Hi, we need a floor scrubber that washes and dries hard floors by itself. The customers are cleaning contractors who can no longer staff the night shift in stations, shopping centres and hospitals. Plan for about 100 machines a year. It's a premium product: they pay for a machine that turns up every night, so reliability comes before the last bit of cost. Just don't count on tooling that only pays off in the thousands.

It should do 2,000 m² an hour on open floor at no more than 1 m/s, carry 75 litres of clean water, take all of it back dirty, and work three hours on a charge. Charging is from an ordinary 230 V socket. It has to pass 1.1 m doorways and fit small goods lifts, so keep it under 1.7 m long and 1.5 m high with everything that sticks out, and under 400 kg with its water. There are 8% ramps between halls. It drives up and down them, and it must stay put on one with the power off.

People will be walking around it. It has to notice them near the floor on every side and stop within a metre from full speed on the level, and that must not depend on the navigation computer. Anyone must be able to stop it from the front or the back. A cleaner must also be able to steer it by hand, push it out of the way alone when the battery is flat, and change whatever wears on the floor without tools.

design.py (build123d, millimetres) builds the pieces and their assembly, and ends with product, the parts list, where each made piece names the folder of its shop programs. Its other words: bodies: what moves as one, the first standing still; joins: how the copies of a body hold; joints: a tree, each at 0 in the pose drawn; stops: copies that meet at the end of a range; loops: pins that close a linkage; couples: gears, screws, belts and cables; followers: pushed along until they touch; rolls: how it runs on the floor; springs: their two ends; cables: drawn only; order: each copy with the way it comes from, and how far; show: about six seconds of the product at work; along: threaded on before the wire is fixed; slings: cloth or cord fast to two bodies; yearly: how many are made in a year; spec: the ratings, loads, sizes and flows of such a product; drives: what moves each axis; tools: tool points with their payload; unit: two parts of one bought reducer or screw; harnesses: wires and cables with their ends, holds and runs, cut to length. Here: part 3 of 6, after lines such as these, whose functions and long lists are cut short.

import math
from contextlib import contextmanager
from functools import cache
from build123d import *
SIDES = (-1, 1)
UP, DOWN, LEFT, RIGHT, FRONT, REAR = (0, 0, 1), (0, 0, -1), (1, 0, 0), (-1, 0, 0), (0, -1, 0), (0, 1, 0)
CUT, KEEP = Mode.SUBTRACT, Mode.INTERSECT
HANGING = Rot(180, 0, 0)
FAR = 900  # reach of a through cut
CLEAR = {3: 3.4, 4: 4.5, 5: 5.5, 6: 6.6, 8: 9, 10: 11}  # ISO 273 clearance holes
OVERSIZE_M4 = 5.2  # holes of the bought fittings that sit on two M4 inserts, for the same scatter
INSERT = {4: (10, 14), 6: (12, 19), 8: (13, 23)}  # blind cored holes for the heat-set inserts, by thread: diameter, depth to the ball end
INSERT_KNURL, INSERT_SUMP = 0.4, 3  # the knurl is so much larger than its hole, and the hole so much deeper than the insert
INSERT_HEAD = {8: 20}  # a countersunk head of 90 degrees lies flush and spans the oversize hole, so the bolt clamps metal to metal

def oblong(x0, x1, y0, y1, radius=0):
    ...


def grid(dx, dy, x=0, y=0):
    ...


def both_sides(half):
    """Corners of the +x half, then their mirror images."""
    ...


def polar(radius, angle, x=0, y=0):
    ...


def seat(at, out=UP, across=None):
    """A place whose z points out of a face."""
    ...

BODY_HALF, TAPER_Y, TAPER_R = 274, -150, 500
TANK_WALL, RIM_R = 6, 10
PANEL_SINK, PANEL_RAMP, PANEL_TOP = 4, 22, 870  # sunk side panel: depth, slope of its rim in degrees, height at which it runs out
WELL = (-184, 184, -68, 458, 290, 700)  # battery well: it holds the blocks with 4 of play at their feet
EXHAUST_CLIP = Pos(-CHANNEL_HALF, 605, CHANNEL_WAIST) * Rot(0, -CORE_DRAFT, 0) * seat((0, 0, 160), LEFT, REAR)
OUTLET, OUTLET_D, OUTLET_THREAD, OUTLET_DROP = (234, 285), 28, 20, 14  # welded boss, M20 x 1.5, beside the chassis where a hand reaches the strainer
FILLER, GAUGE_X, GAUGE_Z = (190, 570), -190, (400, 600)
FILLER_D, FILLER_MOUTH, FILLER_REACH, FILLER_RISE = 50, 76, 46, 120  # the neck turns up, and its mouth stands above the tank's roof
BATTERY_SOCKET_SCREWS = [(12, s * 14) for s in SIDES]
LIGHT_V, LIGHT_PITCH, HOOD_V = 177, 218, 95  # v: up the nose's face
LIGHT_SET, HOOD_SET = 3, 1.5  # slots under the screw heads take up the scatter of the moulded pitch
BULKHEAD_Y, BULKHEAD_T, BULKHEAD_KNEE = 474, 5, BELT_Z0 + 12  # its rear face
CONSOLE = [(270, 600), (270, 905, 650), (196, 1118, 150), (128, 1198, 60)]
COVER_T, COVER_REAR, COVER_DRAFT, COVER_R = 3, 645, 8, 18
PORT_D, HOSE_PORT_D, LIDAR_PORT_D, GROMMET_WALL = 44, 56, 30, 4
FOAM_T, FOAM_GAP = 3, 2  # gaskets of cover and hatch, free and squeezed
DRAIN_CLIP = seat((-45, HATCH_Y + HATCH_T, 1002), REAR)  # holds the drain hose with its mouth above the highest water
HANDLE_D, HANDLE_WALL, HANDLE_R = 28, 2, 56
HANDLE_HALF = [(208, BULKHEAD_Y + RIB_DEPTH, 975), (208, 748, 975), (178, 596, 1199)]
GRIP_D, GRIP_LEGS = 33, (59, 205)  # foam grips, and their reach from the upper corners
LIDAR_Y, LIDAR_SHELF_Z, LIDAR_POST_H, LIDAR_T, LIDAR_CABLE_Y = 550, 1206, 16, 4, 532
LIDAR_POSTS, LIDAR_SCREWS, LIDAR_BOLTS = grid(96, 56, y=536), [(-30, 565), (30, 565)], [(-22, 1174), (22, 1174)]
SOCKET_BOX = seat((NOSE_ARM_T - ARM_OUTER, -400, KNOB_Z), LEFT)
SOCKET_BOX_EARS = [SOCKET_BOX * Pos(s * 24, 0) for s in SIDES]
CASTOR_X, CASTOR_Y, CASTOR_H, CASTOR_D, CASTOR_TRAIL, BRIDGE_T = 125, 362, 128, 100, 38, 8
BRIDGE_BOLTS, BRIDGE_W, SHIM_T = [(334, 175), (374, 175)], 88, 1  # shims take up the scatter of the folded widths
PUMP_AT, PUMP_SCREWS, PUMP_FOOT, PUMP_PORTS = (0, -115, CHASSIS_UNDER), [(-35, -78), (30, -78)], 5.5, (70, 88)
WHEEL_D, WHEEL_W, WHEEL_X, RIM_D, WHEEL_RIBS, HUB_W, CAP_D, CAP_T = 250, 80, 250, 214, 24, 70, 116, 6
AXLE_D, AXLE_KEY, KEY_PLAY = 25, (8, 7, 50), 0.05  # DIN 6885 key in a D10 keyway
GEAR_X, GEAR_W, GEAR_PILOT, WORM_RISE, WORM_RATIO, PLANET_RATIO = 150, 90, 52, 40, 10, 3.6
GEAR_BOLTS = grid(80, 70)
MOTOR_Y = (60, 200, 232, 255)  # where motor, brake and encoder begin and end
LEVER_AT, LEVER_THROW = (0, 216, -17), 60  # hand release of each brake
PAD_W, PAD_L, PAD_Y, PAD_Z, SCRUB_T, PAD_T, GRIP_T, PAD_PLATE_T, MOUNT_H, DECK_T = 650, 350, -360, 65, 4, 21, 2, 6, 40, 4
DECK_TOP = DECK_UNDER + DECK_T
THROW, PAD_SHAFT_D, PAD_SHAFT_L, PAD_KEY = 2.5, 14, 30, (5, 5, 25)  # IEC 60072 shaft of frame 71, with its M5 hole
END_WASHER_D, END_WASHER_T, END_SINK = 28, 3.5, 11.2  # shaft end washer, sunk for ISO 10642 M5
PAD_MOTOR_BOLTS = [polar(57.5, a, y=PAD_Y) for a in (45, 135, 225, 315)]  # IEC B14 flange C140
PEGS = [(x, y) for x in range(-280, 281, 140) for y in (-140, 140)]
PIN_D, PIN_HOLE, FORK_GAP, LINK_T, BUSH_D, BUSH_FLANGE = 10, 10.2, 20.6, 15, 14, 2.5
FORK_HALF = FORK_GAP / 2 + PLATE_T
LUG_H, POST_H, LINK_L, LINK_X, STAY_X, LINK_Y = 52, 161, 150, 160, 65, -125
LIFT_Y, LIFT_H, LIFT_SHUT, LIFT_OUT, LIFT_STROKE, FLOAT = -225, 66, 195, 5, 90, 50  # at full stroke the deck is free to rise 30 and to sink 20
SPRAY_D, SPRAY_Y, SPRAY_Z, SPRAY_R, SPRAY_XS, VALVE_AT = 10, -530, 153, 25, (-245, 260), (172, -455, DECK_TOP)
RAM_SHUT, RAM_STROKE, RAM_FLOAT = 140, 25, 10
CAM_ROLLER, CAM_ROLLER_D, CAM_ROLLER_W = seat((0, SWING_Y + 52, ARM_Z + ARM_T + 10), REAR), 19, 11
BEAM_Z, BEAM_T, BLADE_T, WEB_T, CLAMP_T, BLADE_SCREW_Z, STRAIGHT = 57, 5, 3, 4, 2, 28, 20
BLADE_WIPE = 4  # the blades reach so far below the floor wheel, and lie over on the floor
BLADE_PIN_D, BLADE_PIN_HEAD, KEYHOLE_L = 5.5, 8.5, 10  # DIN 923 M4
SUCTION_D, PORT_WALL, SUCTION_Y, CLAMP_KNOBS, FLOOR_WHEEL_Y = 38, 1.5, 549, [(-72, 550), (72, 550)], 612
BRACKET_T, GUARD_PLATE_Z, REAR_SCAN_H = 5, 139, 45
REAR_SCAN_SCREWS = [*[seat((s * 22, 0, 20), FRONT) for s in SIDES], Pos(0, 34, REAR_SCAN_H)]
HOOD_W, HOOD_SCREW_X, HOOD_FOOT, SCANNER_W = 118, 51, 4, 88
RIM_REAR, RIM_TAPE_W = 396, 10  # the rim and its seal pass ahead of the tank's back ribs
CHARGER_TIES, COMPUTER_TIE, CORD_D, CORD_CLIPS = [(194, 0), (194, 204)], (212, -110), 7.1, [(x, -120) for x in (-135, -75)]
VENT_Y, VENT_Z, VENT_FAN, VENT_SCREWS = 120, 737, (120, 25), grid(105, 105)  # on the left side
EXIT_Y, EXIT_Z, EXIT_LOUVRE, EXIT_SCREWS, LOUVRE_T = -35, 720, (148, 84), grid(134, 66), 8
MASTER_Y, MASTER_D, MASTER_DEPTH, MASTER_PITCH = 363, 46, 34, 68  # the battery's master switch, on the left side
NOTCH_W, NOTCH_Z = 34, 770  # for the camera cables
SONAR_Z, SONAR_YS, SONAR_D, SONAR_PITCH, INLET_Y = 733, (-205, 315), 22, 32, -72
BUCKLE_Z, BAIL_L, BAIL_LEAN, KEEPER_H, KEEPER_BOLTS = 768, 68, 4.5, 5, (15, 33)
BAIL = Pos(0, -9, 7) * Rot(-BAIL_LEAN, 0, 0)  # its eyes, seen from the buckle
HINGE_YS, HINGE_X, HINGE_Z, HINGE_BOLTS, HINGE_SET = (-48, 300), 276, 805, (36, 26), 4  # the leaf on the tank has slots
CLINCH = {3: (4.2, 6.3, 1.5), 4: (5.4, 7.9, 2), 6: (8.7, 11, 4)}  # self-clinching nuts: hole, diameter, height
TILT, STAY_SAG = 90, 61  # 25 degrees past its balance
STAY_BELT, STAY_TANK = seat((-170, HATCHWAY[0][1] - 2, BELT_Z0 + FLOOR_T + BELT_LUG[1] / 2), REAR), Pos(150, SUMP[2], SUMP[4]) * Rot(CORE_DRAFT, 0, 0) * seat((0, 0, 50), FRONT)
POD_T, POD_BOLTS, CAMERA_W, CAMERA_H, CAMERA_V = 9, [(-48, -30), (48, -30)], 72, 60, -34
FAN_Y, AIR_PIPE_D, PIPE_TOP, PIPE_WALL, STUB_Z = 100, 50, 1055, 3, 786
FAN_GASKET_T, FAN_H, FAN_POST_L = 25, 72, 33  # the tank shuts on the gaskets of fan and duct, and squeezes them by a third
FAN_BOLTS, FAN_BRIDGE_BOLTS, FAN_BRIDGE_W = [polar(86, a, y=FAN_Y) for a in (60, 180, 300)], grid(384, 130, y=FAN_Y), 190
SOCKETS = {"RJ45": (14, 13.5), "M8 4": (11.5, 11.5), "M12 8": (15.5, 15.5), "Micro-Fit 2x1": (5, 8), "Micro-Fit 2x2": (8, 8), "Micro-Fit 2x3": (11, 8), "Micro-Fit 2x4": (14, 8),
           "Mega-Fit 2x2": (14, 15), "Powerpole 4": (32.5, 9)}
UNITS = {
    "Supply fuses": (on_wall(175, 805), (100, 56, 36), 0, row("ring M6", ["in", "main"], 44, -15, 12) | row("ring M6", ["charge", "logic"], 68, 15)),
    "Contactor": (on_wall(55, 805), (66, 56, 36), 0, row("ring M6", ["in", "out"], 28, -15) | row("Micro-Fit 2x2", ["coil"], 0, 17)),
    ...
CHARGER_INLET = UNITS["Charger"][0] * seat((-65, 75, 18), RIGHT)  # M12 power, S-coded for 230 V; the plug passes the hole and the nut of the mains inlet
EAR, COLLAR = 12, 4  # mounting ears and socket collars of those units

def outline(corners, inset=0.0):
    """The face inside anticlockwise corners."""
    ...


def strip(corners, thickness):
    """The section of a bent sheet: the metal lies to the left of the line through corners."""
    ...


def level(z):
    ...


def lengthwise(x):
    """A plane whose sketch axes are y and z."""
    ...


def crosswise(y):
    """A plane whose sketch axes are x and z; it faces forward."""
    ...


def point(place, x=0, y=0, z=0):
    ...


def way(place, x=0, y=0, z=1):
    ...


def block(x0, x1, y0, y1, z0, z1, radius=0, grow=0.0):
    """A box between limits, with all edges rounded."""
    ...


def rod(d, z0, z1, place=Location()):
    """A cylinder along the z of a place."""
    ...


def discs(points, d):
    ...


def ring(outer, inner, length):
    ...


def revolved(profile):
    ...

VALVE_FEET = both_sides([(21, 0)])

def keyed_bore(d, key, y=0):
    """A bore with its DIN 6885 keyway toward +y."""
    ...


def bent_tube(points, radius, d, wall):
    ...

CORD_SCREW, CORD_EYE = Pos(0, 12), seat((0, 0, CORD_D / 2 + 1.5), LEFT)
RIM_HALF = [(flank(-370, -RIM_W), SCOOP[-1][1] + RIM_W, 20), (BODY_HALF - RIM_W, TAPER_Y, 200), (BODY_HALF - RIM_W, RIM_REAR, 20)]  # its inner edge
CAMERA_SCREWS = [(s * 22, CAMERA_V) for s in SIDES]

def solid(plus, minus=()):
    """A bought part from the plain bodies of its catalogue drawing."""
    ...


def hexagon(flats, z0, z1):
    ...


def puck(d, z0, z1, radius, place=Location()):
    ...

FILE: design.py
def make_screw(name):
    standard, size = name.split(" M")
    d, length = map(int, size.split("x"))
    key = {3: 2, 4: 2.5, 5: 3, 6: 4, 8: 5, 10: 6}[d]
    if standard == "ISO4017":
        return solid([rod(d, -length, 0), hexagon({8: 13}[d], 0, 0.65 * d)])
    if standard == "ISO4762":
        return solid([rod(d, -length, 0), rod(1.5 * d + 1, 0, d)], [hexagon(key + 1, 0.45 * d, d)])
    if standard == "ISO10642":
        return solid([revolved([(0, -length), (d / 2, -length), (d / 2, -0.62 * d), (1.12 * d, 0), (0, 0)])], [hexagon(key, -0.4 * d, 0)])
    head = {3: 5.7, 4: 7.6, 5: 9.5, 6: 10.5, 8: 14}[d] / 2
    return solid([revolved([(0, -length), (d / 2, -length), (d / 2, 0), (head, 0), (head, 0.1 * d), (0.78 * head, 0.36 * d), (0.45 * head, 0.55 * d), (0, 0.55 * d)])], [hexagon(key, 0.2 * d, d)])


def make_nut(d, flats, height):
    return solid([hexagon(flats, 0, height)], [rod(d, 0, height)])


def make_shim():
    return solid([block(-12.5, 12.5, -12.5, 12.5, 0, SHIM_T)], [rod(CLEAR[8], 0, SHIM_T), block(0, 13, -CLEAR[8] / 2, CLEAR[8] / 2, 0, SHIM_T)])


def make_insert(d):
    """It is pressed in hot: its crests melt the wall of the hole, which fills its grooves."""
    hole, depth = INSERT[d]
    r, tip = hole / 2, INSERT_SUMP - depth
    head = [(r, r - INSERT_HEAD[d] / 2), (INSERT_HEAD[d] / 2, 0)] if d in INSERT_HEAD else [(r, 0)]
    return revolved([(d / 2, tip), (r - 1.5, tip), (r, r - depth), *head, (d / 2, 0)])


def make_end_washer():
    """Stiff enough to span the bearing's bore, and clamp its inner ring."""
    r, sink = CLEAR[5] / 2, END_SINK / 2
    return revolved([(r, 0), (END_WASHER_D / 2, 0), (END_WASHER_D / 2, END_WASHER_T), (sink, END_WASHER_T), (r, END_WASHER_T - sink + r)])


def make_clip(groove, outer, thickness):
    return solid([ring(outer, groove, thickness)], [block(0, outer, -0.4 * groove, 0.4 * groove, 0, thickness)])


def make_key(key):
    return solid([Solid.extrude(crosswise(0) * outline(oblong(-key[0] / 2, key[0] / 2, 0, key[2], key[0] / 2 - 0.1)), (0, key[1], 0))])


def make_clinch_nut(d):
    hole, outer, height = CLINCH[d]
    return solid([rod(outer, 0, height), rod(hole, -0.9, 0)], [rod(d, -1, height)])


def make_star_knob(stud, height):
    return solid([rod(8, -stud, 0), rod(18, 0, height - 11), puck(40, height - 13, height, 3)], [rod(12, 0, height, Pos(polar(22, a))) for a in range(0, 360, 60)])


def make_grommet(hole, sheet, bore=0):
    lip = round(hole / 25, 1)
    return solid([rod(hole, 0, sheet), *[puck(hole + 2 * lip, z, z + lip, lip / 3) for z in (-lip, sheet)]], [rod(bore or hole - 2 * GROMMET_WALL, -5, 10)])


# ---------------------------------------------------------------- bought: wheel gearmotor about the middle of its gearbox
AXLE, WORM = seat((0, 0, 0), LEFT), seat((0, 0, WORM_RISE), REAR)
AXLE_KEY_AT = Pos(0, AXLE_D / 2 - 4, 75)


def make_gear_case():
    half = GEAR_W / 2
    return solid([block(-half, half, -52, 52, -48, 62, 5), rod(GEAR_PILOT, -half - 5, half + 5, AXLE), rod(80, 44.5, MOTOR_Y[0], WORM)],
                 [rod(72, -28, 28, AXLE), rod(47, -40, 40, AXLE), rod(40, -60, 60, AXLE), rod(26, -42, 42, WORM), rod(20, 0, 70, WORM), rod(50, 47, 70, WORM),
                  *[rod(8, half - 16, half, seat((0, y, z), (s, 0, 0))) for s in SIDES for y, z in GEAR_BOLTS]])


def make_output_shaft():
    """With its worm wheel; along z, outward."""
    hub = WHEEL_X - GEAR_X - HUB_W / 2
    return solid([rod(AXLE_D, -50, hub + HUB_W - 2), rod(31, -28, 28), rod(63.4, -11, 11), rod(34, 52, hub)], [AXLE_KEY_AT * make_key(AXLE_KEY), rod(8, hub + HUB_W - 24, hub + HUB_W)])


def make_worm():
    """With the carrier of the planetary stage, whose wheels are left out"""
    return solid([rod(10, -41, 44, WORM), rod(16, -32, 32, WORM), rod(16, 43, 49, WORM), rod(48, 48, MOTOR_Y[0] - 1, WORM)], [rod(10.4, 45.5, 70, WORM)])


def make_wheel_stator():
    y0, y1 = MOTOR_Y[:2]
    return solid([puck(80, y0, y1, 3, WORM), block(-16, 16, y1 - 50, y1 - 10, -18, 10, 3)], [rod(52, y0 + 14, y1 - 14, WORM), rod(10.1, y0, y1, WORM)])


def make_wheel_rotor():
    return solid([rod(10, 46, MOTOR_Y[3] - 6, WORM), rod(50, MOTOR_Y[0] + 18, MOTOR_Y[1] - 40, WORM),
                  rod(26, MOTOR_Y[1] - 40, MOTOR_Y[1] - 18, WORM), rod(56, MOTOR_Y[1] + 2, MOTOR_Y[1] + 8, WORM)])


def make_brake():
    y0, y1 = MOTOR_Y[1:3]
    way_of_cam = lengthwise(-4) * outline([(0, 0), *[polar(11, a) for a in range(-105 - LEVER_THROW, -74, 15)]])
    return solid([rod(76, y0, y1, WORM), block(-12, 12, y0 + 2, y1 - 2, -32, 6, 2)],
                 [rod(58, y0, y0 + 8.3, WORM), rod(12, y0, y1, WORM), rod(8.1, -15, 15, Pos(LEVER_AT) * AXLE), Pos(LEVER_AT) * Solid.extrude(way_of_cam, (8, 0, 0))])


def make_brake_lever():
    """It reaches out under the chassis. Swung forward, its cam lifts the brake and stays past centre, so that the machine can be pushed."""
    cam = Solid.extrude(level(-3.8) * outline([(0, 0), polar(10, -15), polar(10, 15)]), (0, 0, 7.6))
    return solid([rod(8, -12, 66), cam, block(-8, 50, -7, 7, 58, 68, 4)])


def make_encoder():
    y0, y1 = MOTOR_Y[2:]
    return solid([puck(50, y0, y1, 2, WORM)], [rod(10.2, y0, y1 - 4, WORM)])


def make_tyre():
    return solid([puck(WHEEL_D, -WHEEL_W / 2, WHEEL_W / 2, 5)], [rod(RIM_D, -WHEEL_W, WHEEL_W)])


def make_wheel_centre():
    with BuildPart() as centre:
        Cylinder(RIM_D / 2, WHEEL_W - 2)
        Cylinder(RIM_D / 2 - 6, WHEEL_W, mode=CUT)
        Cylinder(RIM_D / 2 - 1, 8)
        Cylinder(CAP_D / 2, HUB_W)
        with PolarLocations((RIM_D + CAP_D) / 4 - 2, WHEEL_RIBS):
            Box((RIM_D - CAP_D) / 2, 4, HUB_W + 2)
        extrude(keyed_bore(AXLE_D, AXLE_KEY), WHEEL_W, both=True, mode=CUT)
        add([rod(CAP_D + 1, s * HUB_W / 2 + min(s, 0) * 5, s * HUB_W / 2 + max(s, 0) * 5) for s in SIDES], mode=CUT)
    return centre.part


CASTOR_AXLE = seat((0, CASTOR_TRAIL, CASTOR_D / 2 - CASTOR_H), LEFT)


def make_castor_plate():
    return solid([Solid.extrude(outline(oblong(-50, 50, -42.5, 42.5, 7)), (0, 0, -3)), rod(52, -7.8, -3), rod(12, -16, -3), rod(18, -18.7, -15.7)], [rod(9, -3, 0, Pos(p)) for p in grid(80, 60)])


def make_castor_fork():
    low = CASTOR_D / 2 - CASTOR_H - 13
    legs = Solid.extrude(lengthwise(-24.5) * outline([(-30, -13), (-30, -24), (CASTOR_TRAIL - 6, low, 10), (CASTOR_TRAIL + 16, low, 10), (32, -13)]), (49, 0, 0))
    return solid([legs - block(-22, 22, -60, 90, -120, -15.5), rod(62, -13, -8), rod(10, -30, 30, CASTOR_AXLE),
                  *[CASTOR_AXLE * hexagon(16, z, z + 6) for z in (-30.5, 24.5)]], [rod(12.2, -20, 0)])


def make_castor_wheel():
    return solid([puck(CASTOR_D, -16, 16, 5) - [rod(68, 8, 20), rod(68, -20, -8)], rod(22, -21.8, 21.8)], [rod(10.2, -30, 30)])


FLOOR_AXLE = seat((0, 0, 20 + BLADE_WIPE - BEAM_Z), LEFT)


def make_floor_wheel_fork():
    """Two nuts on its stem set how far the blades lie over."""
    return solid([block(-12, 12, -10, 10, -10, -8), rod(8, -8, 17), *[block(x, x + 2, -10, 10, 16 - BEAM_Z, -8) for x in (-12, 10)], rod(6, -14, 14, FLOOR_AXLE)])


# ---------------------------------------------------------------- bought: actuators, deck drive, water and air
def make_actuator(shut, neck):
    """The rear pin lies along x at the origin, the rod points to +z, the motor lies at +y."""
    gearbox = Solid.extrude(level(15) * outline(oblong(-22, 22, -22, 60, 21)), (0, 0, 30))
    return solid([rod(20, -10, 10, AXLE), block(-10, 10, -10, 10, 0, 16), gearbox, rod(33, 45, shut - neck), puck(36, 40, 103, 3, Pos(0, 38))], [rod(PIN_HOLE, -15, 15, AXLE), rod(20.2, 44, shut)])


def make_deck_rod():
    return solid([rod(20, 46 - LIFT_SHUT, 11)], [rod(PIN_HOLE, -15, 15, AXLE)])


def make_squeegee_rod():
    return solid([rod(20, 46 - RAM_SHUT, -30), block(-FORK_HALF, FORK_HALF, -10, 10, -34, 11)], [block(-LINK_T / 2 - 0.3, LINK_T / 2 + 0.3, -15, 15, -27, 15), rod(PIN_HOLE, -20, 20, AXLE)])


def make_turnbuckle():
    along, eyes = seat((0, 0, 0), FRONT), [AXLE, Pos(0, -LINK_L) * AXLE]
    return solid([*[rod(26, -10, 10, e) for e in eyes], rod(10, 0, LINK_L, along), *[along * hexagon(17, a, b) for a, b in ((32, 38), (40, 110), (112, 118))]],
                 [rod(PIN_D + 0.05, -15, 15, e) for e in eyes])


def make_pad_stator():
    return solid([rod(140, 0, 16), rod(95, -3, 0), rod(122, 16, 170), puck(128, 165, 215, 8), block(-80, -55, -25, 25, 160, 200, 4)],
                 [rod(82, 22, 195), rod(85, -3, 2), rod(20.1, -5, 208), *[rod(8, 0, 15, Pos(x, y - PAD_Y)) for x, y in PAD_MOTOR_BOLTS]])


PAD_KEY_AT = Pos(0, PAD_SHAFT_D / 2 - 3, -(PAD_SHAFT_L + PAD_KEY[2]) / 2)


def make_pad_rotor():
    return solid([rod(PAD_SHAFT_D, -PAD_SHAFT_L, 0), rod(20, 0, 206), rod(80, 22.2, 150), rod(44, 150, 194.8)], [PAD_KEY_AT * make_key(PAD_KEY), rod(5, -PAD_SHAFT_L, 12.5 - PAD_SHAFT_L)])


def pad_sheet(z0, z1, shrink=0):
    return Solid.extrude(level(z0) * outline(oblong(-PAD_W / 2, PAD_W / 2, -PAD_L / 2, PAD_L / 2, 3 + 8 * shrink), shrink), (0, 0, z1 - z0))


def make_pad_grip():
    return solid([pad_sheet(-GRIP_T, 0, 4), *[rod(5, -GRIP_T - 10, -1, Pos(p)) for p in PEGS]])


def make_backing_pad():
    return solid([pad_sheet(0, PAD_T)], [rod(4.9, PAD_T - 10, PAD_T, Pos(p)) for p in PEGS])


def make_water_valve():
    port = seat((0, 0, SPRAY_Z - DECK_TOP), FRONT)
    return solid([block(-27, 27, -8, 8, 0, 3), block(-14, 14, -26, 22, 0, 30, 3), puck(30, 28, 66, 3), rod(10, 20, 36, seat((0, 0, 20), REAR))],
                 [rod(SPRAY_D, 12, 30, port), *[rod(CLEAR[4], 0, 3, Pos(foot)) for foot in VALVE_FEET]])


def make_pipe_clip():
    return solid([block(-6, 6, -8, 8, 0, 19, 1), block(-6, 6, 0, 23, 0, 3)],
                 [rod(SPRAY_D, -8, 8, Pos(0, 0, SPRAY_Z - DECK_TOP) * AXLE), block(-8, 8, -3.5, 3.5, 12, 20), rod(CLEAR[4], 0, 3, Pos(0, 16))])


def make_pump():
    feet = [(x, y - PUMP_AT[1]) for x, y in PUMP_SCREWS]
    return solid([block(-48, 42, -20, 46, -PUMP_FOOT, 0), block(-40, 35, -12, 12, -10, -2), puck(56, -70, 42, 4, Pos(0, 0, -34) * AXLE), block(40, 102, -30, 30, -64, -5, 8),
                  rod(10, 28, 44, seat((PUMP_PORTS[0], 0, -34), REAR)), rod(10, 28, 44, seat((PUMP_PORTS[1], 0, -22), FRONT))], [rod(CLEAR[4], -PUMP_FOOT, 0, Pos(p)) for p in feet])


def make_strainer():
    """With its shut-off cock; it screws into the tank's boss, and seals there with its own O-ring."""
    return solid([rod(OUTLET_THREAD, -OUTLET_DROP, TANK_WALL), rod(28, -24, -OUTLET_DROP), puck(42, -52, -22, 4), puck(36, -100, -50, 8),
                  rod(10, 18, 36, seat((0, 0, -39), FRONT)), block(-4, 4, 12, 44, -22, -16, 2)], [rod(13, -40, 10)])


def make_level_probe(length):
    """It screws into a welded boss, and seals there with its own O-ring."""
    return solid([rod(OUTLET_THREAD, -OUTLET_DROP, TANK_WALL), hexagon(27, -OUTLET_DROP - 12, -OUTLET_DROP), rod(12, 0, length)])


def make_filler():
    """Elbow, funnel and cap, about the hole in the tank's rear wall."""
    foot, neck, r, wide = seat((0, 0, 0), REAR), Pos(0, FILLER_REACH), FILLER_D / 2, FILLER_MOUTH / 2
    elbow = bent_tube([(0, -10, 0), (0, FILLER_REACH, 0), (0, FILLER_REACH, 50)], 36, FILLER_D, 4)
    funnel = neck * revolved([(r - 4, 50), (r, 50), (wide, 80), (wide, FILLER_RISE), (wide - 4, FILLER_RISE), (wide - 4, 80)])
    cap = puck(FILLER_MOUTH + 8, FILLER_RISE - 16, FILLER_RISE + 6, 3, neck) - rod(FILLER_MOUTH - 8, 0, FILLER_RISE, neck)
    return solid([elbow, foot * ring(FILLER_D + 12, FILLER_D - 2, 4), funnel, cap], [rod(6, 90, FAR, neck * Pos(polar(wide + 6, a))) for a in range(15, 360, 30)])


def make_level_tube():
    rise = GAUGE_Z[1] - GAUGE_Z[0]
    return solid([rod(15, 0, rise, Pos(0, 16)), *[puck(16.6, -10, 26, 2, seat((0, 0, z), REAR)) for z in (0, rise)]])


def make_eye_bolt():
    return solid([rod(8, -13, 0), rod(20, 0, 6), Pos(0, 0, 20) * Rot(0, 90, 0) * Solid.make_torus(14, 4)])


FAN_OUTLET = seat((-50, 95, -50), REAR)


def make_fan_case():
    """It lies below z = 0, inlet up. A mesh of 5 keeps fingers out of the inlet while the tank is open."""
    lugs = [Pos(x, y - FAN_Y, 3 - FAN_H) for x, y in FAN_BOLTS]
    mesh = [Rot(0, 0, a) * block(-25, 25, v - 0.5, v + 0.5, -2, 0) for a in (0, 90) for v in range(-18, 19, 6)]
    return solid([puck(145, -FAN_H, 0, 6), puck(92, -165, -66, 8), rod(SUCTION_D, -95, 0, FAN_OUTLET), *[rod(44, -3, 0, p) for p in lugs]],
                 [solid([rod(44, -5, 0)], mesh), rod(134, -66, -4), rod(32, -75, 1, FAN_OUTLET), rod(50, -150, -80), rod(10.1, -160, -60), *[rod(CLEAR[6], -3, 0, p) for p in lugs]])


def make_fan_rotor():
    vanes = [Rot(0, 0, a) * block(22, 60, 8, 9, z, z + 12) for a in range(0, 360, 45) for z in (-24, -56)]
    return solid([rod(10, -158, -14), rod(48, -149.8, -80.2), *[rod(126, z - 1.5, z) for z in (-24, -56)], *vanes])


FLOAT_OFFSET = Pos(0, -68)


def make_float_cage():
    """Pushed over the air pipe; the ball rises against the seat over its cage."""
    return solid([block(-31, 31, -99, 31, 0, 42, 8), rod(AIR_PIPE_D + 6, -25, 4), rod(AIR_PIPE_D + 8, -21, -9), block(-9, 9, 27, 37, -21, -9, 2), rod(58, -95, 4, FLOAT_OFFSET)],
                 [block(-28, 28, -96, 28, 3, 39, 6), rod(AIR_PIPE_D, -25, 0), rod(44, 0, 6), rod(38, 0, 6, FLOAT_OFFSET), rod(51, -92, 0, FLOAT_OFFSET),
                  *[FLOAT_OFFSET * Rot(0, 0, a) * block(-31, 31, -7, 7, -85, -12) for a in (0, 60, 120)]])


# ---------------------------------------------------------------- bought: buckles, hinges, stay
BUCKLE_PIVOT, BAIL_PIVOT = Pos(0, 0, 8) * AXLE, BAIL * AXLE


def make_buckle_base():
    return solid([block(-6.5, 6.5, -50, 6, 0, 1.5), *[block(x, x + 1.5, -4, 4, 0, 11.5) for x in (-6.5, 5)], rod(4, -8.6, 8.6, BUCKLE_PIVOT)])


def make_buckle_lever():
    shell = Solid.extrude(lengthwise(-8.3) * outline([(6, 2, 5.5), (6, 14, 5.5), (-58, 14), (-58, 11), (-14, 2)]), (16.6, 0, 0))
    return solid([shell], [block(-6.8, 6.8, -60, 10, 0, 12.5), block(-6.8, 6.8, -4, 10, 0, 20), rod(4.1, -10, 10, BUCKLE_PIVOT), rod(3.1, -10, 10, BAIL_PIVOT)])


def make_buckle_bail():
    with BuildPart() as bail:
        with BuildLine():
            FilletPolyline(*both_sides([(6.9, 0), (11.5, 0), (11.5, BAIL_L)]), radius=2.5)
        with BuildSketch(lengthwise(6.9)):
            Circle(1.5)
        sweep()
    return bail.part


def make_keeper():
    hook = Solid.extrude(lengthwise(-7) * strip([(1.5, 11), (-3.25, 9, 2), (-3.25, 0, 2), (42, 0)], 1.5), (14, 0, 0))
    return solid([hook], [rod(OVERSIZE_M4, -2, 2, Pos(0, v)) for v in KEEPER_BOLTS])


def make_hinge_leaf(up):
    """The pin lies along y; the lower leaf carries it."""
    pin, back = seat((0, 0, 0), REAR), BODY_HALF - PANEL_SINK - HINGE_X
    spans = [(-14.8, 14.8)] if up > 0 else [(-30, -15), (15, 30)]
    leaf = [block(back, back + 3, -30, 30, *sorted((up * 7, up * 38))), *[b for y0, y1 in spans for b in (rod(11.6, y0, y1, pin), block(back, back + 3, y0, y1, *sorted((0, up * 8))))]]
    eye = SlotCenterToCenter(HINGE_SET, CLEAR[6]) if up > 0 else Circle(CLEAR[6] / 2)
    holes = [Pos(0, s * HINGE_BOLTS[0] / 2, up * HINGE_BOLTS[1]) * AXLE * extrude(eye, -10) for s in SIDES]
    return solid(leaf, [*holes, rod(6.1, -30, 30, pin)]) if up > 0 else solid([*leaf, rod(6, -30, 30, pin)], holes)


# Both eyes are clamped in line with the pull of the open tank
STAY_PULL = (Pos(HINGE_X, 0, HINGE_Z) * Rot(0, TILT, 0) * Pos(-HINGE_X, 0, -HINGE_Z) * STAY_TANK).position - STAY_BELT.position
STAY_SLOPE = math.degrees(math.atan2(STAY_PULL.Z, STAY_PULL.X))
STAY_EYES = [STAY_BELT * Rot(0, 0, -STAY_SLOPE), STAY_TANK * Rot(0, 0, STAY_SLOPE + TILT + 180)]


def make_stay_eye():
    return solid([rod(16, 0, 3), block(6, 28, -3, 3, 0, 6, 1.5)], [rod(CLEAR[6], 0, 3), rod(3, 12, 30, Pos(0, 0, 3) * AXLE)])


def make_stay():
    """It hangs slack in the battery well, above the poles, and is taut when the tank is tilted."""
    belt, tank = ([point(eye, x, 0, 3) for x in (12, 55)] for eye in STAY_EYES)
    bight = [(x, tank[1][1], belt[0][2] - STAY_SAG) for x in (-50, 110)]
    with BuildPart() as rope:
        with BuildLine():
            FilletPolyline(*belt, *bight, *tank[::-1], radius=28)
        with BuildSketch(Plane(belt[0], z_dir=way(STAY_EYES[0], 1, 0, 0))):
            Circle(1.5)
        sweep()
    return rope.part


def make_blade_pin():
    grip = BLADE_T + CLAMP_T
    return solid([rod(4, -6, 0), rod(BLADE_PIN_D, 0, grip), rod(BLADE_PIN_HEAD, grip, grip + 2.4)], [block(-5, 5, -0.5, 0.5, grip + 1.2, grip + 3)])


def make_cam_stud():
    return solid([rod(8, -20, 0), rod(15, 0, 0.6), rod(12, 0, CAM_ROLLER_W), rod(15, CAM_ROLLER_W - 1, CAM_ROLLER_W + 1.2)], [hexagon(4, CAM_ROLLER_W - 3, CAM_ROLLER_W + 2)])


def make_cam_roller():
    return solid([puck(CAM_ROLLER_D, 0.7, CAM_ROLLER_W + 0.7, 1)], [rod(12.1, 0, CAM_ROLLER_W), rod(15.2, CAM_ROLLER_W - 1.1, CAM_ROLLER_W + 1)])


# ---------------------------------------------------------------- bought: electrics and sensors
def stud(d, place):
    """A terminal stud, with room for the lug under its nut."""
    return [rod(2.2 * d, 0, COLLAR, place), rod(d, 0, COLLAR + d + 5, place), place * hexagon(1.6 * d, COLLAR + 3, COLLAR + 3 + 0.8 * d)]


BATTERY_SIZE, POLE_STUD_L = (180, 260, 255), 13  # GC2 block
BATTERY_POLES = {sign: Pos(sign * 52, sign * 92, BATTERY_SIZE[2]) for sign in SIDES}
BATTERIES = [Pos(x, y, WELL[4]) * Rot(0, 0, 0 if x > 0 else 180) for x, y in grid(184, 262, y=(WELL[2] + WELL[3]) / 2)]


def pole_stud(place):
    return [rod(17.6, 0, COLLAR, place), rod(8, 0, COLLAR + POLE_STUD_L, place)]


def pole_thread(place):
    return tapped(8, place * Pos(0, 0, COLLAR + POLE_STUD_L), POLE_STUD_L) | {"male": True}


def make_battery():
    w, length, h = BATTERY_SIZE
    return solid([block(2 - w / 2, w / 2 - 2, 2 - length / 2, length / 2 - 2, 0, h - 10, 8), block(-w / 2, w / 2, -length / 2, length / 2, h - 28, h, 4),
                  *[puck(28, h - 4, h + 12, 3, Pos(0, y)) for y in (-50, 0, 50)], *[body for place in BATTERY_POLES.values() for body in pole_stud(place)]])


POLE_FUSE_STUD = Pos(-40, 0, 20)


def make_pole_fuse():
    return solid([block(-52, 9, -10, 10, 0, 3), block(-52, -28, -12, 12, 0, 20, 2), *pole_stud(POLE_FUSE_STUD)], [rod(8.4, 0, 3)])


def make_battery_socket():
    """An Anderson SB175 housing; its mouth looks toward -x."""
    return solid([block(-40, 40, -28, 28, 0, 29, 2)], [block(-40, -38, -27.2, 27.2, 1.8, 27.2), *[rod(d, z, 29, Pos(p)) for p in BATTERY_SOCKET_SCREWS for d, z in ((OVERSIZE_M4, 0), (9, 22))]])


def make_battery_fan_frame():
    """Its inlet lies on z = 0, and it blows toward -z."""
    side, depth = VENT_FAN
    flanges = [Solid.extrude(level(z) * outline(oblong(-side / 2, side / 2, -side / 2, side / 2, 6)), (0, 0, 4)) for z in (-4, -depth)]
    duct = solid([*flanges, rod(side - 0.4, -depth, 0)], [rod(side - 4.4, -depth, 0), *[rod(4.3, -depth, 0, Pos(p)) for p in VENT_SCREWS]])
    guard = [rod(d, -depth, 2 - depth) - rod(d - 5, -depth, 0) for d in (60, 80, 100)]
    return solid([duct, *guard, rod(42, -depth, 3.4 - depth), rod(8, -depth, -6), rod(12, -8, -6), *[Rot(0, 0, a) * block(1 - side / 2, side / 2 - 1, -2.2, 2.2, -depth, 3.4 - depth) for a in (0, 90)]])


def make_battery_fan_rotor():
    blades = [Rot(0, 0, 360 * k / 7) * Pos(0, 0, -11) * Rot(35, 0, 0) * block(16, 54, -14, 14, -0.6, 0.6) for k in range(7)]
    return solid([rod(42, 3.6 - VENT_FAN[1], -2), *blades], [rod(8.1, -VENT_FAN[1], -6), rod(12.4, -8.2, -5.8)])

def make_unit(name):
    _, (w, d, h), fins, sockets = UNITS[name]
    plus = [block(-w / 2, w / 2, -d / 2, d / 2, 0, h, 2), block(-w / 2 - EAR, w / 2 + EAR, -8, 8, 0, 3)]
    minus = [rod(CLEAR[4], 0, 3, Pos(s * (w + EAR) / 2, 0)) for s in SIDES]
    minus += [Pos(s * w / 2, (k - (fins - 1) / 2) * 11) * block(-8, 8, -3, 3, 6, h) for s in SIDES for k in range(fins)]
    for kind, u, v in sockets.values():
        if kind in SOCKETS:
            a, b = SOCKETS[kind]
            plus.append(Pos(u, v, h) * block(-a / 2 - 1, a / 2 + 1, -b / 2 - 1, b / 2 + 1, -1, COLLAR))
            minus.append(Pos(u, v, h + COLLAR) * block(-a / 2, a / 2, -b / 2, b / 2, -2, 0))
        else:
            plus += stud(int(kind[-1]), Pos(u, v, h))
    return solid(plus, minus)


def make_charger():
    return solid([make_unit("Charger")], [rod(12, -9, 0, CHARGER_INLET)])


def make_cord_clip():
    return solid([rod(CORD_D + 3, -6, 6, CORD_EYE), block(-6, 6, 0, 18, 0, 2.5)], [rod(CORD_D, -6, 6, CORD_EYE), rod(CLEAR[4], 0, 3, CORD_SCREW)])


MASTER_STUDS = {name: Pos(0, v, -MASTER_DEPTH) * HANGING for name, v in (("in", -13), ("out", 13))}


def make_master_switch():
    flange = Solid.extrude(outline(oblong(-26, 26, -41, 41, 8)), (0, 0, 4))
    return solid([flange, rod(MASTER_D, -MASTER_DEPTH, 0), puck(44, 2, 12, 2), block(-5, 5, -22, 22, 8, 28, 3), *[body for place in MASTER_STUDS.values() for body in stud(8, place)]],
                 [rod(CLEAR[4], 0, 4, Pos(0, s * MASTER_PITCH / 2)) for s in SIDES])


def make_louvre(w, h, screws):
    """Its vanes fall outward, and overlap."""
    rows = (h - 20) // LOUVRE_T
    ways = [Pos(0, (k - (rows - 1) / 2) * LOUVRE_T, LOUVRE_T) * Rot(45, 0, 0) * block(14 - w / 2, w / 2 - 14, -2.3, 2.3, -20, 5) for k in range(rows)]
    return solid([Solid.extrude(outline(oblong(-w / 2, w / 2, -h / 2, h / 2, 6)), (0, 0, LOUVRE_T))],
                 [*[Pos(0, -LOUVRE_T) * gap for gap in ways], *[rod(CLEAR[4], 0, LOUVRE_T, Pos(p)) for p in screws]])


def make_socket_box():
    return solid([block(-18, 18, -20, 20, 0, 26, 2), block(-30, 30, -6, 6, 0, 4)], [rod(CLEAR[4], 0, 4, SOCKET_BOX.inverse() * ear) for ear in SOCKET_BOX_EARS])


def make_sonar():
    return solid([puck(42, 0, 3, 1), rod(SONAR_D, -24, 1)], [rod(17, 2, 3), *[rod(CLEAR[3], 0, 3, Pos(0, s * SONAR_PITCH / 2)) for s in SIDES]])


def operator(d, depth):
    """Bezel, threaded barrel and contact block of a part that sits in one panel hole."""
    return [rod(d + 7, 0, 3), rod(d, -14, 0), rod(d - 2, -depth, 0)]


def make_panel_nut(d):
    return solid([hexagon(d + 4, -4, 0)], [rod(d, -4, 0)])


def make_stop_button(d, head):
    return solid([*operator(d, 1.7 * d), rod(0.7 * head, 3, 11), puck(head, 9, 25, 3)])


def make_lidar_base():
    return solid([Solid.extrude(outline(oblong(-45, 45, -45, 45, 16)), (0, 0, 18))],
                 [*[rod(5, 0, 8, Pos(x, y - LIDAR_Y)) for x, y in LIDAR_SCREWS], Pos(0, LIDAR_CABLE_Y - LIDAR_Y) * block(-7, 7, -7, 7, 0, 2)])


def make_lidar_body():
    with BuildPart() as body:
        extrude(level(18) * outline(oblong(-45, 45, -45, 45, 16)), 26)
        fillet(body.edges().group_by(Axis.Z)[-1], 9)
        add(rod(72, 40, 52))
    return body.part


CAMERA_SOCKETS, PLUG_REACH = [seat((-CAMERA_W / 2, 20, z), RIGHT, (0, *polar(1, 205))) for z in (20, 40)], 20


def make_camera():
    half = CAMERA_W / 2
    return solid([block(-half, half, 3 - half, half, 0, CAMERA_H, 3)], [*[rod(4, 0, 9, Pos(x, 0)) for x, _ in CAMERA_SCREWS], *[rod(12, -10, 0, place) for place in CAMERA_SOCKETS]])


def make_camera_plug():
    return solid([rod(12, -8, 0), puck(15, 0, 17, 2), puck(11, 0, PLUG_REACH, 1.5, Pos(0, 0, 10) * AXLE)])


def make_camera_face():
    half = CAMERA_W / 2
    return solid([Solid.extrude(crosswise(3 - half) * outline(oblong(1 - half, half - 1, 1, CAMERA_H - 1, 4)), (0, -5, 0))],
                 [rod(d, half, half + 3, seat((x, 0, z), FRONT)) for x, z, d in [(-20, 22, 20), *[(x, z, 6) for x, z in grid(24, 14, 14, 17)]]])


SCANNER_SCREWS = [seat((s * SCANNER_W / 2, 0, 16), (s, 0, 0)) for s in SIDES]


def make_front_scanner():
    drum = revolved([(0, -44), (46, -44), (50, -40), (50, -32), (42, -30), (48, 0), (0, 0)]) & block(-60, 60, -60, 26, -50, 0)
    lamps = [Rot(0, 0, a) * block(-1.5, 1.5, -50, -45.5, -9, -4) for a in range(-20, 21, 10)]
    return solid([block(-SCANNER_W / 2, SCANNER_W / 2, -41, 26, -1, 43, 4), drum], [*lamps, *[rod(4, -10, 0, place) for place in SCANNER_SCREWS]])


def make_rear_scanner():
    return solid([block(-43, 43, 0, 86, 0, REAR_SCAN_H, 5.5)], [rod(6, -11, 0, place) for place in REAR_SCAN_SCREWS])


def make_light_bar():
    with BuildPart() as lamp:
        with BuildSketch():
            RectangleRounded(LIGHT_PITCH + 22, 30, 11)
            with GridLocations(LIGHT_PITCH, 0, 2, 1):
                SlotCenterToCenter(LIGHT_SET, CLEAR[4], mode=CUT)
        extrude(amount=5)
        add(block(-100, 100, -12, 12, 1, 11, 4))
        with Locations((0, 0, 11)), GridLocations(16, 0, 12, 1):
            Cylinder(4, 1.5)
    return lamp.part


def make_rubber_mount():
    """Sheared by the eccentric's throw"""
    return solid([Solid.extrude(level(2) * discs([(0, THROW)], 40)[0], (0, -THROW, MOUNT_H - 4))], [rod(11, 0, 12, Pos(0, THROW)), rod(11, MOUNT_H - 12, MOUNT_H)])


def make_mount_plate():
    return solid([rod(40, -2, 0), rod(11, -12, 0)], [rod(6, -12, 0)])


JAWS = seat((0, 0, 29), REAR)
DRAIN_CAP, SILENCER = DRAIN_CLIP * JAWS, EXHAUST_CLIP * JAWS


def make_hose_cuff():
    return solid([rod(46, -21, 12), rod(48, -16, -7), block(-8, 8, 22, 31, -16, -7, 2)], [rod(SUCTION_D, -21, 12)])


def make_silencer():
    return solid([rod(46, -12, 40), puck(54, -110, -10, 3)], [rod(SUCTION_D, -110, 40)])


def make_hose_clip():
    return solid([block(-10, 10, -10, 10, 0, 8), rod(52, -10, 10, JAWS)], [rod(46, -10, 10, JAWS), block(-21, 21, -10, 10, 29, 60), rod(CLEAR[4], 0, 9), rod(9, 2.5, 9)])


def make_drain_cap():
    return solid([rod(46, -42, 40), puck(54, -66, -40, 3)], [rod(SUCTION_D, -60, 40), *[rod(5, -70, -44, Pos(polar(28, a))) for a in range(0, 360, 30)]])


def make_cover_tape():
    return solid([Solid.extrude(crosswise(BULKHEAD_Y) * strip(both_sides([(CONSOLE[0][0], BULKHEAD_KNEE), *CONSOLE[1:]]), 7), (0, FOAM_T, 0))])


def make_rim_tape():
    """It ends at the notch for the camera's cables, under the spine"""
    path = both_sides([(NOTCH_W / 2, RIM_HALF[0][1]), *RIM_HALF])
    return solid([Solid.extrude(strip(path[::-1], RIM_TAPE_W), (0, 0, FOAM_T))])


def grip_seat(side):
    """An upper corner of the handle: x along the cross bar, z square to the bend."""
    low, corner = (Vector(side * x, y, z) for x, y, z in HANDLE_HALF[1:])
    return Plane(corner, x_dir=(-side, 0, 0), z_dir=Vector(-side, 0, 0).cross(low - corner)).location


def make_handle_grip():
    angle = Vector(RIGHT).get_angle(Vector(HANDLE_HALF[1]) - Vector(HANDLE_HALF[2]))
    return bent_tube([(GRIP_LEGS[0], 0, 0), (0, 0, 0), (*polar(GRIP_LEGS[1], angle), 0)], HANDLE_R, GRIP_D, (GRIP_D - HANDLE_D) / 2 - 0.05)


def make_tie_mount():
    return solid([block(-7, 7, -6, 18, 0, 2.5), block(-7, 7, 6, 18, 0, 6)], [rod(CLEAR[4], 0, 3), block(-8, 8, 9, 15, 2, 4.2)])


# ---------------------------------------------------------------- parts list
STEEL, STAINLESS, ALLOY = "mild steel S235", "stainless steel 304", "aluminium 5052-H32"
SHELL, GREY, PAINT, PLASTIC, BRIGHT = "#42454a plastic", "#393b40 paint", "#1f2023 paint", "black plastic", "stainless steel"
GEARMOTOR = "dc motor 24 V 300 W 3000 rpm with reversible gearbox 36:1 (planetary 3.6:1, four-start worm 10:1), spring brake 0.8 N m with hand release and its switch, and encoder of 1024 lines"
PAD_MOTOR = "permanent-magnet motor 24 V 500 W 2200 rpm, IEC B14 flange C140, shaft 14 x 30"
PAD_BEARING, TRACK_ROLLER = "sealed ball bearing 6205 2RS C3", "sealed stainless track roller KR 19 with stud M8"
FAN = "two-stage bypass vacuum motor 24 V 450 W, 11.2 kPa, with a guard in its inlet"
DECK_ACTUATOR = "screw actuator 24 V, 750 N, 15 mm/s, stroke 90, with end switches"
SQUEEGEE_ACTUATOR = "screw actuator 24 V, 1500 N, 6 mm/s, stroke 25, fork end, with end switches"
WHEEL, CASTOR = "drive wheel 250 x 80, polyurethane tread, keyed bore 25", "sealed swivel castor 100 x 32, non-marking tread, 128 high, 150 kg"
ISOLATOR = "rubber buffer mount 40 x 40 M6, two tapped holes"
FLOOR_WHEEL, ROLLER = "stainless fixed castor 40 x 20 with stem M8 x 25", "wall roller 62 x 26, bore 14"
PAD, FLOAT_VALVE = "floor pad 650 x 350, maroon on a white backing", "ball float shut-off with hose clip for a 50 mm pipe"
BUCKLE, HINGE = "weld-on over-centre latch with long bail, stainless, 750 N", "stainless hinge 60 x 76 x 3"
LIDAR, CAMERA, REAR_SCANNER = "lidar 360 degrees, PoE 10 W", "time-of-flight depth camera 24 V 12 W", "safety laser scanner 24 V 4 W, 275 degrees, switched fields"
AXIAL_FAN = "axial fan with brushless motor 24 V 3 W, 120 x 120 x 25, 135 m3/h, with finger guard"
PITCH = {3: 0.5, 4: 0.7, 5: 0.8, 6: 1, 8: 1.25, 10: 1.5, 12: 1, 16: 1, 20: 1.5, 22: 1}
COVER_POST_L = COVER_REAR - COVER_T - BULKHEAD_Y


def made(folder, material, finish):
    return {"folder": folder, "material": material, "finish": finish}


def bought(name, finish, grams, material=None, threads=None):
    return {key: value for key, value in {"bought": name, "finish": finish, "grams": grams, "material": material, "threads": threads}.items() if value}


def tapped(d, place, depth):
    return {"male": False, "d": d, "pitch": PITCH[d], "from": point(place), "to": point(place, z=-depth)}


def stud_thread(length, d=8):
    return tapped(d, Location(), length) | {"male": True}


OUTLET_TAPPED = tapped(OUTLET_THREAD, Pos(0, 0, TANK_WALL), OUTLET_DROP + TANK_WALL)
PIECES = {
    "Solution tank": made("solution_tank", "HDPE", SHELL),
    "Recovery tank": made("recovery_tank", "HDPE", SHELL),
    "Nose": made("nose", "HDPE", "#26282c plastic"),
    "Console cover": made("console_cover", "ABS", SHELL),
    "Lid": made("lid", "PETG", "#4d4741 plastic"),
    "Lid gasket": made("lid_gasket", "foam", "black rubber"),
    "Fan gasket": made("fan_gasket", "foam", "black rubber"),
    "Duct gasket": made("duct_gasket", "foam", "black rubber"),
    "Hatch gasket": made("hatch_gasket", "foam", "black rubber"),
    "End seal": made("end_seal", "rubber NR", "black rubber"),
    "Air pipe": made("air_pipe", "HDPE", PLASTIC),
    "Inlet pipe": made("inlet_pipe", "HDPE", PLASTIC),
    "Drain stub": made("drain_stub", "HDPE", PLASTIC),
    "Flank strut": made("flank_strut", "HDPE", PLASTIC),
    "Roof strut": made("roof_strut", "HDPE", PLASTIC),
    "Spout": made("spout", "PA12", PLASTIC),
    "Basket": made("basket", STAINLESS, BRIGHT),
    "Duct": made("duct", STAINLESS, BRIGHT),
    "Duct flange": made("duct_flange", STAINLESS, BRIGHT),
    "Chassis": made("chassis", STEEL, PAINT),
    "Axle tie": made("axle_tie", STEEL, PAINT),
    "Castor bridge": made("castor_bridge", STEEL, PAINT),
    "Lug": made("lug", STEEL, PAINT),
    "Lift lug": made("lift_lug", STEEL, PAINT),
    "Post": made("post", STEEL, PAINT),
    "Mast": made("mast", STEEL, PAINT),
    "Tip lug": made("tip_lug", STEEL, PAINT),
    "Nose arm": made("nose_arm", STEEL, PAINT),
    "Link": made("link", STEEL, PAINT),
    "Left scanner bracket": made("left_scanner_bracket", STEEL, PAINT),
    "Right scanner bracket": made("right_scanner_bracket", STEEL, PAINT),
    "Deck pan": made("deck_pan", STEEL, PAINT),
    "Deck rail": made("deck_rail", STEEL, PAINT),
    "Deck rib": made("deck_rib", STEEL, PAINT),
    "Short rib": made("short_rib", STEEL, PAINT),
    "Bell crank": made("bell_crank", STEEL, PAINT),
    "Swing boss": made("swing_boss", STEEL, PAINT),
    "Spring bar": made("spring_bar", STEEL, PAINT),
    "Centring cam": made("centring_cam", STEEL, PAINT),
    "Roller lug": made("roller_lug", STEEL, PAINT),
    "Squeegee arm": made("squeegee_arm", STEEL, PAINT),
    "Squeegee hanger": made("squeegee_hanger", STEEL, PAINT),
    "Swing stud": made("swing_stud", STAINLESS, BRIGHT),
    "Handle": made("handle", STEEL, PAINT),
    "Handle plug": made("handle_plug", STEEL, PAINT),
    "Lidar bracket": made("lidar_bracket", STEEL, PAINT),
    "Lidar plate": made("lidar_plate", STEEL, PAINT),
    "Bulkhead": made("bulkhead", STEEL, GREY),
    "Bulkhead rib": made("bulkhead_rib", STEEL, GREY),
    "Counterweight": made("counterweight", STEEL, "zinc steel"),
    "Half ring": made("half_ring", STEEL, "zinc steel"),
    "Eccentric": made("eccentric", "steel C45", "blackened steel"),
    "Pivot pin": made("pivot_pin", "stainless steel 303", BRIGHT),
    "Roller axle": made("roller_axle", "stainless steel 303", BRIGHT),
    "Link bush": made("link_bush", "acetal (POM)", "white plastic"),
    "Swing bush": made("swing_bush", "acetal (POM)", "white plastic"),
    "Hub cap": made("hub_cap", "aluminium 6061-T6", "aluminium"),
    "Bearing housing": made("bearing_housing", "aluminium 6061-T6", "aluminium"),
    "Pad plate": made("pad_plate", ALLOY, PAINT),
    "Spray bar": made("spray_bar", STAINLESS, BRIGHT),
    "Centring spring": made("centring_spring", STAINLESS, BRIGHT),
    "Squeegee top": made("squeegee_top", STAINLESS, GREY),
    "Front web": made("front_web", STAINLESS, GREY),
    "Rear web": made("rear_web", STAINLESS, GREY),
    "Suction port": made("suction_port", STAINLESS, GREY),
    "Front clamp": made("front_clamp", STAINLESS, GREY),
    "Rear clamp": made("rear_clamp", STAINLESS, BRIGHT),
    "Strap": made("strap", STAINLESS, PAINT),
    "Front blade": made("front_blade", "rubber NR", "#c2ab78 plastic"),
    "Rear blade": made("rear_blade", "rubber NR", "#c2ab78 plastic"),
    "Belt band": made("belt_band", ALLOY, GREY),
    "Belt floor": made("belt_floor", ALLOY, GREY),
    "Belt rim": made("belt_rim", ALLOY, GREY),
    "Belt lug": made("belt_lug", ALLOY, GREY),
    "Fan bridge": made("fan_bridge", ALLOY, "aluminium"),
    "Hatch": made("hatch", ALLOY, GREY),
    "Carrier": made("carrier", ALLOY, "aluminium"),
    "Knob cup": made("knob_cup", "PA12", "#26282c plastic"),
    "Spine": made("spine", "PA12", "#26282c plastic"),
    "Spine rail": made("spine_rail", "PA12", "#26282c plastic"),
    "Camera pod": made("camera_pod", "PA12", "#26282c plastic"),
    "Scanner hood": made("scanner_hood", "PA12", "#26282c plastic"),
    "Cleaning board": made("cleaning_board", "FR4", "green plastic"),
    "Gear case": bought(GEARMOTOR, "aluminium", 1900, threads=[tapped(8, seat((s * GEAR_W / 2, y, z), (s, 0, 0)), 16) for s in SIDES for y, z in GEAR_BOLTS]),
    "Output shaft": bought(GEARMOTOR, "steel", 1250, threads=[tapped(8, Pos(0, 0, WHEEL_X - GEAR_X + HUB_W / 2 - 2), 22)]),
    "Output bearing": bought(GEARMOTOR, "steel", 80),
    "Shaft seal": bought(GEARMOTOR, "black rubber", 10, "rubber NBR"),
    "Worm": bought(GEARMOTOR, "steel", 140),
    "Worm bearing": bought(GEARMOTOR, "steel", 19),
    "Wheel motor stator": bought(GEARMOTOR, PAINT, 2400),
    "Wheel motor rotor": bought(GEARMOTOR, "copper", 1200),
    "Brake": bought(GEARMOTOR, "zinc steel", 800),
    "Brake lever": bought(GEARMOTOR, "red paint", 80),
    "Encoder": bought(GEARMOTOR, PLASTIC, 80),
    "Axle key": bought("parallel key DIN 6885 A 8 x 7 x 50", "steel", 21),
    "Tyre": bought(WHEEL, "#8e2a33 plastic", 1200, "polyurethane"),
    "Wheel centre": bought(WHEEL, "#303236 plastic", 2100, "PA6-GF30"),
    "Castor plate": bought(CASTOR, "zinc steel", 295),
    "Castor fork": bought(CASTOR, "zinc steel", 304),
    "Castor wheel": bought(CASTOR, "grey plastic", 198, "polyurethane"),
    "Floor wheel fork": bought(FLOOR_WHEEL, BRIGHT, 45, threads=[tapped(8, Pos(0, 0, 17), 25) | {"male": True}]),
    "Floor wheel": bought(FLOOR_WHEEL, "grey plastic", 28, "polyurethane"),
    "Tip roller": bought("nylon roller 60 x 20, plain bore 10, 150 kg", "grey plastic", 60, "PA6"),
    "Cam stud": bought(TRACK_ROLLER, BRIGHT, 19, STAINLESS, [stud_thread(20)]),
    "Cam roller": bought(TRACK_ROLLER, BRIGHT, 13, STAINLESS),
    "Roller tread": bought(ROLLER, "#8d8f8c plastic", 42, "polyurethane"),
    "Roller centre": bought(ROLLER, PLASTIC, 36, "PP"),
    "Deck actuator": bought(DECK_ACTUATOR, "aluminium", 750),
    "Deck actuator rod": bought(DECK_ACTUATOR, "chrome", 240),
    "Squeegee actuator": bought(SQUEEGEE_ACTUATOR, "aluminium", 650),
    "Squeegee actuator rod": bought(SQUEEGEE_ACTUATOR, "chrome", 200),
    "Turnbuckle": bought("adjustable link M10, eyes of 10, 150 between centres, with lock nuts", "zinc steel", 300),
    "Pad motor stator": bought(PAD_MOTOR, PAINT, 5800, threads=[tapped(8, seat((x, y - PAD_Y, 0), DOWN), 15) for x, y in PAD_MOTOR_BOLTS]),
    "Pad motor rotor": bought(PAD_MOTOR, "steel", 2700, threads=[tapped(5, seat((0, 0, -PAD_SHAFT_L), DOWN), 12.5)]),
    "Pad key": bought("parallel key DIN 6885 A 5 x 5 x 25", "steel", 5),
    "Large washer": bought("large washer ISO 7093 M6", "zinc steel", 3),
    "Large washer M8": bought("thick washer DIN 6340 M8, 23 x 4", "zinc steel", 11),
    "End washer": bought("shaft end washer 28 x 3.5, countersunk for M5", "zinc steel", 15),
    "Rubber mount": bought(ISOLATOR, "black rubber", 50, "rubber NR"),
    "Mount plate": bought(ISOLATOR, "zinc steel", 23, threads=[tapped(6, Location(), 12)]),
    "Hose clip": bought("snap-in hose clip 46 mm", PLASTIC, 10, "PA6"),
    "Drain cap": bought("drain hose end with screw cap", PLASTIC, 60, "PP"),
    "Silencer": bought("foam-lined exhaust silencer for 38 mm hose", PLASTIC, 70, "PP"),
    "Hose cuff": bought("hose cuff 38 with worm-drive hose clip", "black rubber", 40, "rubber EPDM"),
    "Duct elbow": bought("stainless weld elbow 38 x 1.5, 90 degrees", BRIGHT, 140, STAINLESS),
    "Pad grip": bought("pad grip face with pegs, 650 x 350, backed with waterproof acrylic foam tape of 1 mm", PLASTIC, 450, "ABS"),
    "Backing pad": bought(PAD, "#cfc9bd plastic", 330, "felt"),
    "Scrub pad": bought(PAD, "#6b3034 plastic", 120, "felt"),
    "Water valve": bought("solenoid water valve 2/2, 24 V 8 W, 10 mm push-in outlet", PLASTIC, 180, "PA6"),
    "Pipe clip": bought("pipe clip 10 mm", PLASTIC, 3, "PA6"),
    "Pipe cap": bought("push-on end cap for 10 mm tube", "black rubber", 2, "rubber EPDM"),
    "Pump": bought("diaphragm pump 24 V 30 W, 0.9 to 2.8 L/min", PLASTIC, 650, "PP"),
    "Strainer": bought("strainer with shut-off cock, M20 x 1.5", "white plastic", 120, "PP", [OUTLET_TAPPED | {"male": True}]),
    "Tank boss": bought("spin-weld boss M20 x 1.5", "white plastic", 10, "HDPE", [OUTLET_TAPPED]),
    "Solution probe": bought("capacitive level probe 396 long, 5 V, M20 x 1.5", PLASTIC, 90, "PP", [OUTLET_TAPPED | {"male": True}]),
    "Recovery probe": bought("capacitive level probe 200 long, 5 V, M20 x 1.5, with M8 socket", PLASTIC, 60, "PP", [OUTLET_TAPPED | {"male": True}]),
    "Filler": bought("weld-on filler elbow 50 with a mouth of 68, and a sealing cap whose breather opens inward only", PLASTIC, 150, "HDPE"),
    "Skirt plug": bought("spin-weld drain fitting 14 with flush plug", SHELL, 3, "HDPE"),
    "Level tube": bought("sight tube with push-in elbows, 200 centres", "clear", 40, "silicone"),
    "Eye bolt": bought("eye bolt DIN 580 M8", "blackened steel", 55, threads=[stud_thread(13)]),
    "Nose knob": bought("star knob 40 with long hub, M8x45 stud", PLASTIC, 41, threads=[stud_thread(45)]),
    "Squeegee knob": bought("star knob 40, M8x25 stud, DIN 6336", PLASTIC, 33, threads=[stud_thread(25)]),
    "Blade pin": bought("shoulder screw DIN 923 M4 x 5, stainless", BRIGHT, 2.5, STAINLESS, [stud_thread(6, 4)]),
    "Thumb screw": bought("knurled thumb screw DIN 653 M4x10, brass", "brass", 7, threads=[stud_thread(10, 4)]),
    "Weld nut": bought("weld nut DIN 929 M8", BRIGHT, 5, STAINLESS, [tapped(8, Location(), 6.5)]),
    "Knob sleeve": bought("knurled compression limiter M8 x 33", "brass", 16),
    "Fan case": bought(FAN, "zinc steel", 1700),
    "Fan rotor": bought(FAN, "aluminium", 700),
    "Fan post": bought("spacer post M6 x 33, female at both ends", "zinc steel", 15, threads=[tapped(6, place, 12) for place in (Pos(0, 0, FAN_POST_L), Rot(180, 0, 0))]),
    "Battery fan frame": bought(AXIAL_FAN, PLASTIC, 102),
    "Battery fan rotor": bought(AXIAL_FAN, PLASTIC, 70),
    "Inlet louvre": bought("splash-proof louvred grille 120 x 120", PLASTIC, 60, "ABS"),
    "Exit louvre": bought("splash-proof louvred grille 148 x 84", PLASTIC, 55, "ABS"),
    "Float cage": bought(FLOAT_VALVE, "white plastic", 150, "PP"),
    "Float ball": bought(FLOAT_VALVE, "red plastic", 15, "PP"),
    "Buckle base": bought(BUCKLE, PAINT, 14, STAINLESS),
    "Buckle lever": bought(BUCKLE, PAINT, 22, STAINLESS),
    "Buckle bail": bought(BUCKLE, BRIGHT, 9, STAINLESS),
    "Keeper": bought("narrow catch plate for toggle latch, 14 wide", PAINT, 9, STAINLESS),
    "Hinge foot": bought(HINGE, BRIGHT, 70),
    "Hinge leaf": bought(HINGE, BRIGHT, 60),
    "Panel nut": bought("ring nut M22 x 1", PLASTIC, 2, threads=[tapped(22, Location(), 4)]),
    "Stop nut": bought("ring nut M16 x 1", PLASTIC, 1, threads=[tapped(16, Location(), 4)]),
    "Stay eye": bought("swaged eye terminal M6 for 3 mm wire rope", BRIGHT, 8),
    "Stay": bought("wire rope 3 mm, stainless, in an insulating sheath, cut to length", BRIGHT, 16, "wire rope"),
    "Battery": bought("sealed AGM lead-acid traction battery GC2, 6 V 238 Ah", "#6b3a32 plastic", 29900, "PP", [pole_thread(place) for place in BATTERY_POLES.values()]),
    "Pole fuse": bought("battery terminal fuse 58 V 100 A with its holder", PLASTIC, 75, threads=[pole_thread(POLE_FUSE_STUD)]),
    "Pole nut": bought("insulated cap nut M8 for a battery terminal", PLASTIC, 9, threads=[tapped(8, Pos(0, 0, 11), 11)]),
    "Battery socket": bought("battery connector housing SB175", "red plastic", 130, "PC"),
    "Master switch": bought("sealed battery master switch 48 V 150 A, breaks under load, two M8 studs", "red plastic", 180, "PA6"),
    "Grommet": bought("cable grommet 36 for a hole of 44, sheet 5", "black rubber", 7, "rubber EPDM"),
    "Hose grommet": bought("grommet 48 for a hole of 56, sheet 5", "black rubber", 9, "rubber EPDM"),
    "Lidar grommet": bought("cable grommet 22 for a hole of 30, sheet 4", "black rubber", 5, "rubber EPDM"),
    "Roof grommet": bought("slit sealing grommet for a cable of 5.6, hole 22, sheet 3", "black rubber", 3, "rubber EPDM"),
    "Cover tape": bought("self-adhesive closed-cell sealing tape 7 x 3, cut to length", "black rubber", 4, "foam"),
    "Rim tape": bought("self-adhesive closed-cell sealing tape 10 x 3, cut to length", "black rubber", 11, "foam"),
    "Bulkhead tape": bought("self-adhesive closed-cell sealing tape 7 x 3, 540 long", "black rubber", 2, "foam"),
    "Handle sleeve": bought("closed-cell foam sleeve 28 x 1.5, 40 long", "black rubber", 1, "foam"),
    "Handle grip": bought("foam grip tube 28 x 2.5, 250 long", "black rubber", 12, "foam"),
    "Earth stud": bought("earth stud M4 with toothed washer and nut", "brass", 5, threads=[stud_thread(6, 4)]),
    "Tie mount": bought("screw-on cable tie mount", PLASTIC, 2, "PA6"),
    "Cord clip": bought("P-clip for a cord of 7", PLASTIC, 1, "PA6"),
    "Supply fuses": bought("fuse box 32 V: main 80 A, charger 20 A, logic 7.5 A", PLASTIC, 180),
    "Contactor": bought("contactor 24 V 100 A with mirror contact, coil 6 W with suppressor", "grey plastic", 380),
    "Motor fuses": bought("fuse box 32 V: traction 40 A, pad 30 A, fan 25 A, board 7.5 A", PLASTIC, 180),
    "Relay pair": bought("twin power relay 24 V, 2 x 50 A", PLASTIC, 190),
    "Minus bar": bought("bus bar 150 A, six M6 studs", PLASTIC, 170),
    "Wheel drive": bought("two-channel dc motor controller 24 V, 2 x 40 A peak, with a 20 A breaker a channel, brake outputs, encoder inputs and two-channel safe torque off", "aluminium", 650),
    "Safety controller": bought("safety controller 24 V 4 W, two-channel inputs and outputs, with speed monitor and built-in tilt sensor", "yellow plastic", 380),
    "Converter": bought("isolated dc converter 24 V to 24 V, 120 W, five outputs", "aluminium", 300),
    "Network switch": bought("Ethernet switch, five ports, PoE, 24 V", "#27497a paint", 250),
    "Computer": bought("fanless computer 24 V 35 W with wireless link and inertial unit", "#3a3d42 paint", 1500),
    "Sonar hub": bought("ultrasonic sensor hub, six channels, 24 V", PLASTIC, 180),
    "Charger": bought("sealed battery charger 230 V to 24 V 16 A with M12 power inlet, earth stud and drive-inhibit contact", "aluminium", 2200),
    "Socket box": bought("sealed passive box with an M8 and an M12 socket", PLASTIC, 45),
    "Sonar": bought("ultrasonic sensor 40 kHz, flange 42", "#26282c plastic", 30),
    "Mains inlet": bought("sealed mains inlet 250 V, three poles, with fuse 4 A, cap and moulded-on cord", PLASTIC, 25, threads=[stud_thread(14, 22)]),
    "Front stop": bought("emergency stop button 16 mm, 25 mm head, twist release, 2 NC", "red plastic", 25, threads=[stud_thread(14, 16)]),
    "Stop collar": bought("yellow collar for a 16 mm stop button", "yellow plastic", 1),
    "Rear stop": bought("compact emergency stop button 22 mm, twist release, 2 NC", "red plastic", 50, threads=[stud_thread(14, 22)]),
    "Key switch": bought("key switch 22 mm, 24 V 10 A", "chrome", 70, threads=[stud_thread(14, 22)]),
    "Joystick": bought("four-way joystick switch 22 mm, spring return, with hold-to-run button", PLASTIC, 70, threads=[stud_thread(14, 22)]),
    "Screen": bought("touch panel 4.3 inch, PoE 4 W, for a 22 mm hole", PLASTIC, 250, threads=[stud_thread(14, 22)]),
    "Lidar base": bought(LIDAR, "#3fb59b paint", 250, "aluminium", [tapped(5, seat((x, y - LIDAR_Y, 0), DOWN), 8) for x, y in LIDAR_SCREWS]),
    "Lidar body": bought(LIDAR, PAINT, 350),
    "Lidar window": bought(LIDAR, "#701622 plastic", 170),
    "Lidar cap": bought(LIDAR, PLASTIC, 30),
    "Lidar post": bought("spacer sleeve 15 x 4.3 x 16", PAINT, 6, "aluminium"),
    "Camera": bought(CAMERA, "#3f8fcb paint", 480, "aluminium", [*[tapped(4, seat((x, 0, 0), DOWN), 9) for x, _ in CAMERA_SCREWS], *[tapped(12, place, 10) for place in CAMERA_SOCKETS]]),
    "Camera plug": bought("angled M12 plug, 8 pins", "chrome", 18, "brass", [stud_thread(8, 12)]),
    "Camera face": bought(CAMERA, PLASTIC, 40),
    "Front scanner": bought("safety laser scanner 24 V 4 W, 190 degrees, switched fields", PLASTIC, 670, "aluminium", [tapped(4, place, 10) for place in SCANNER_SCREWS]),
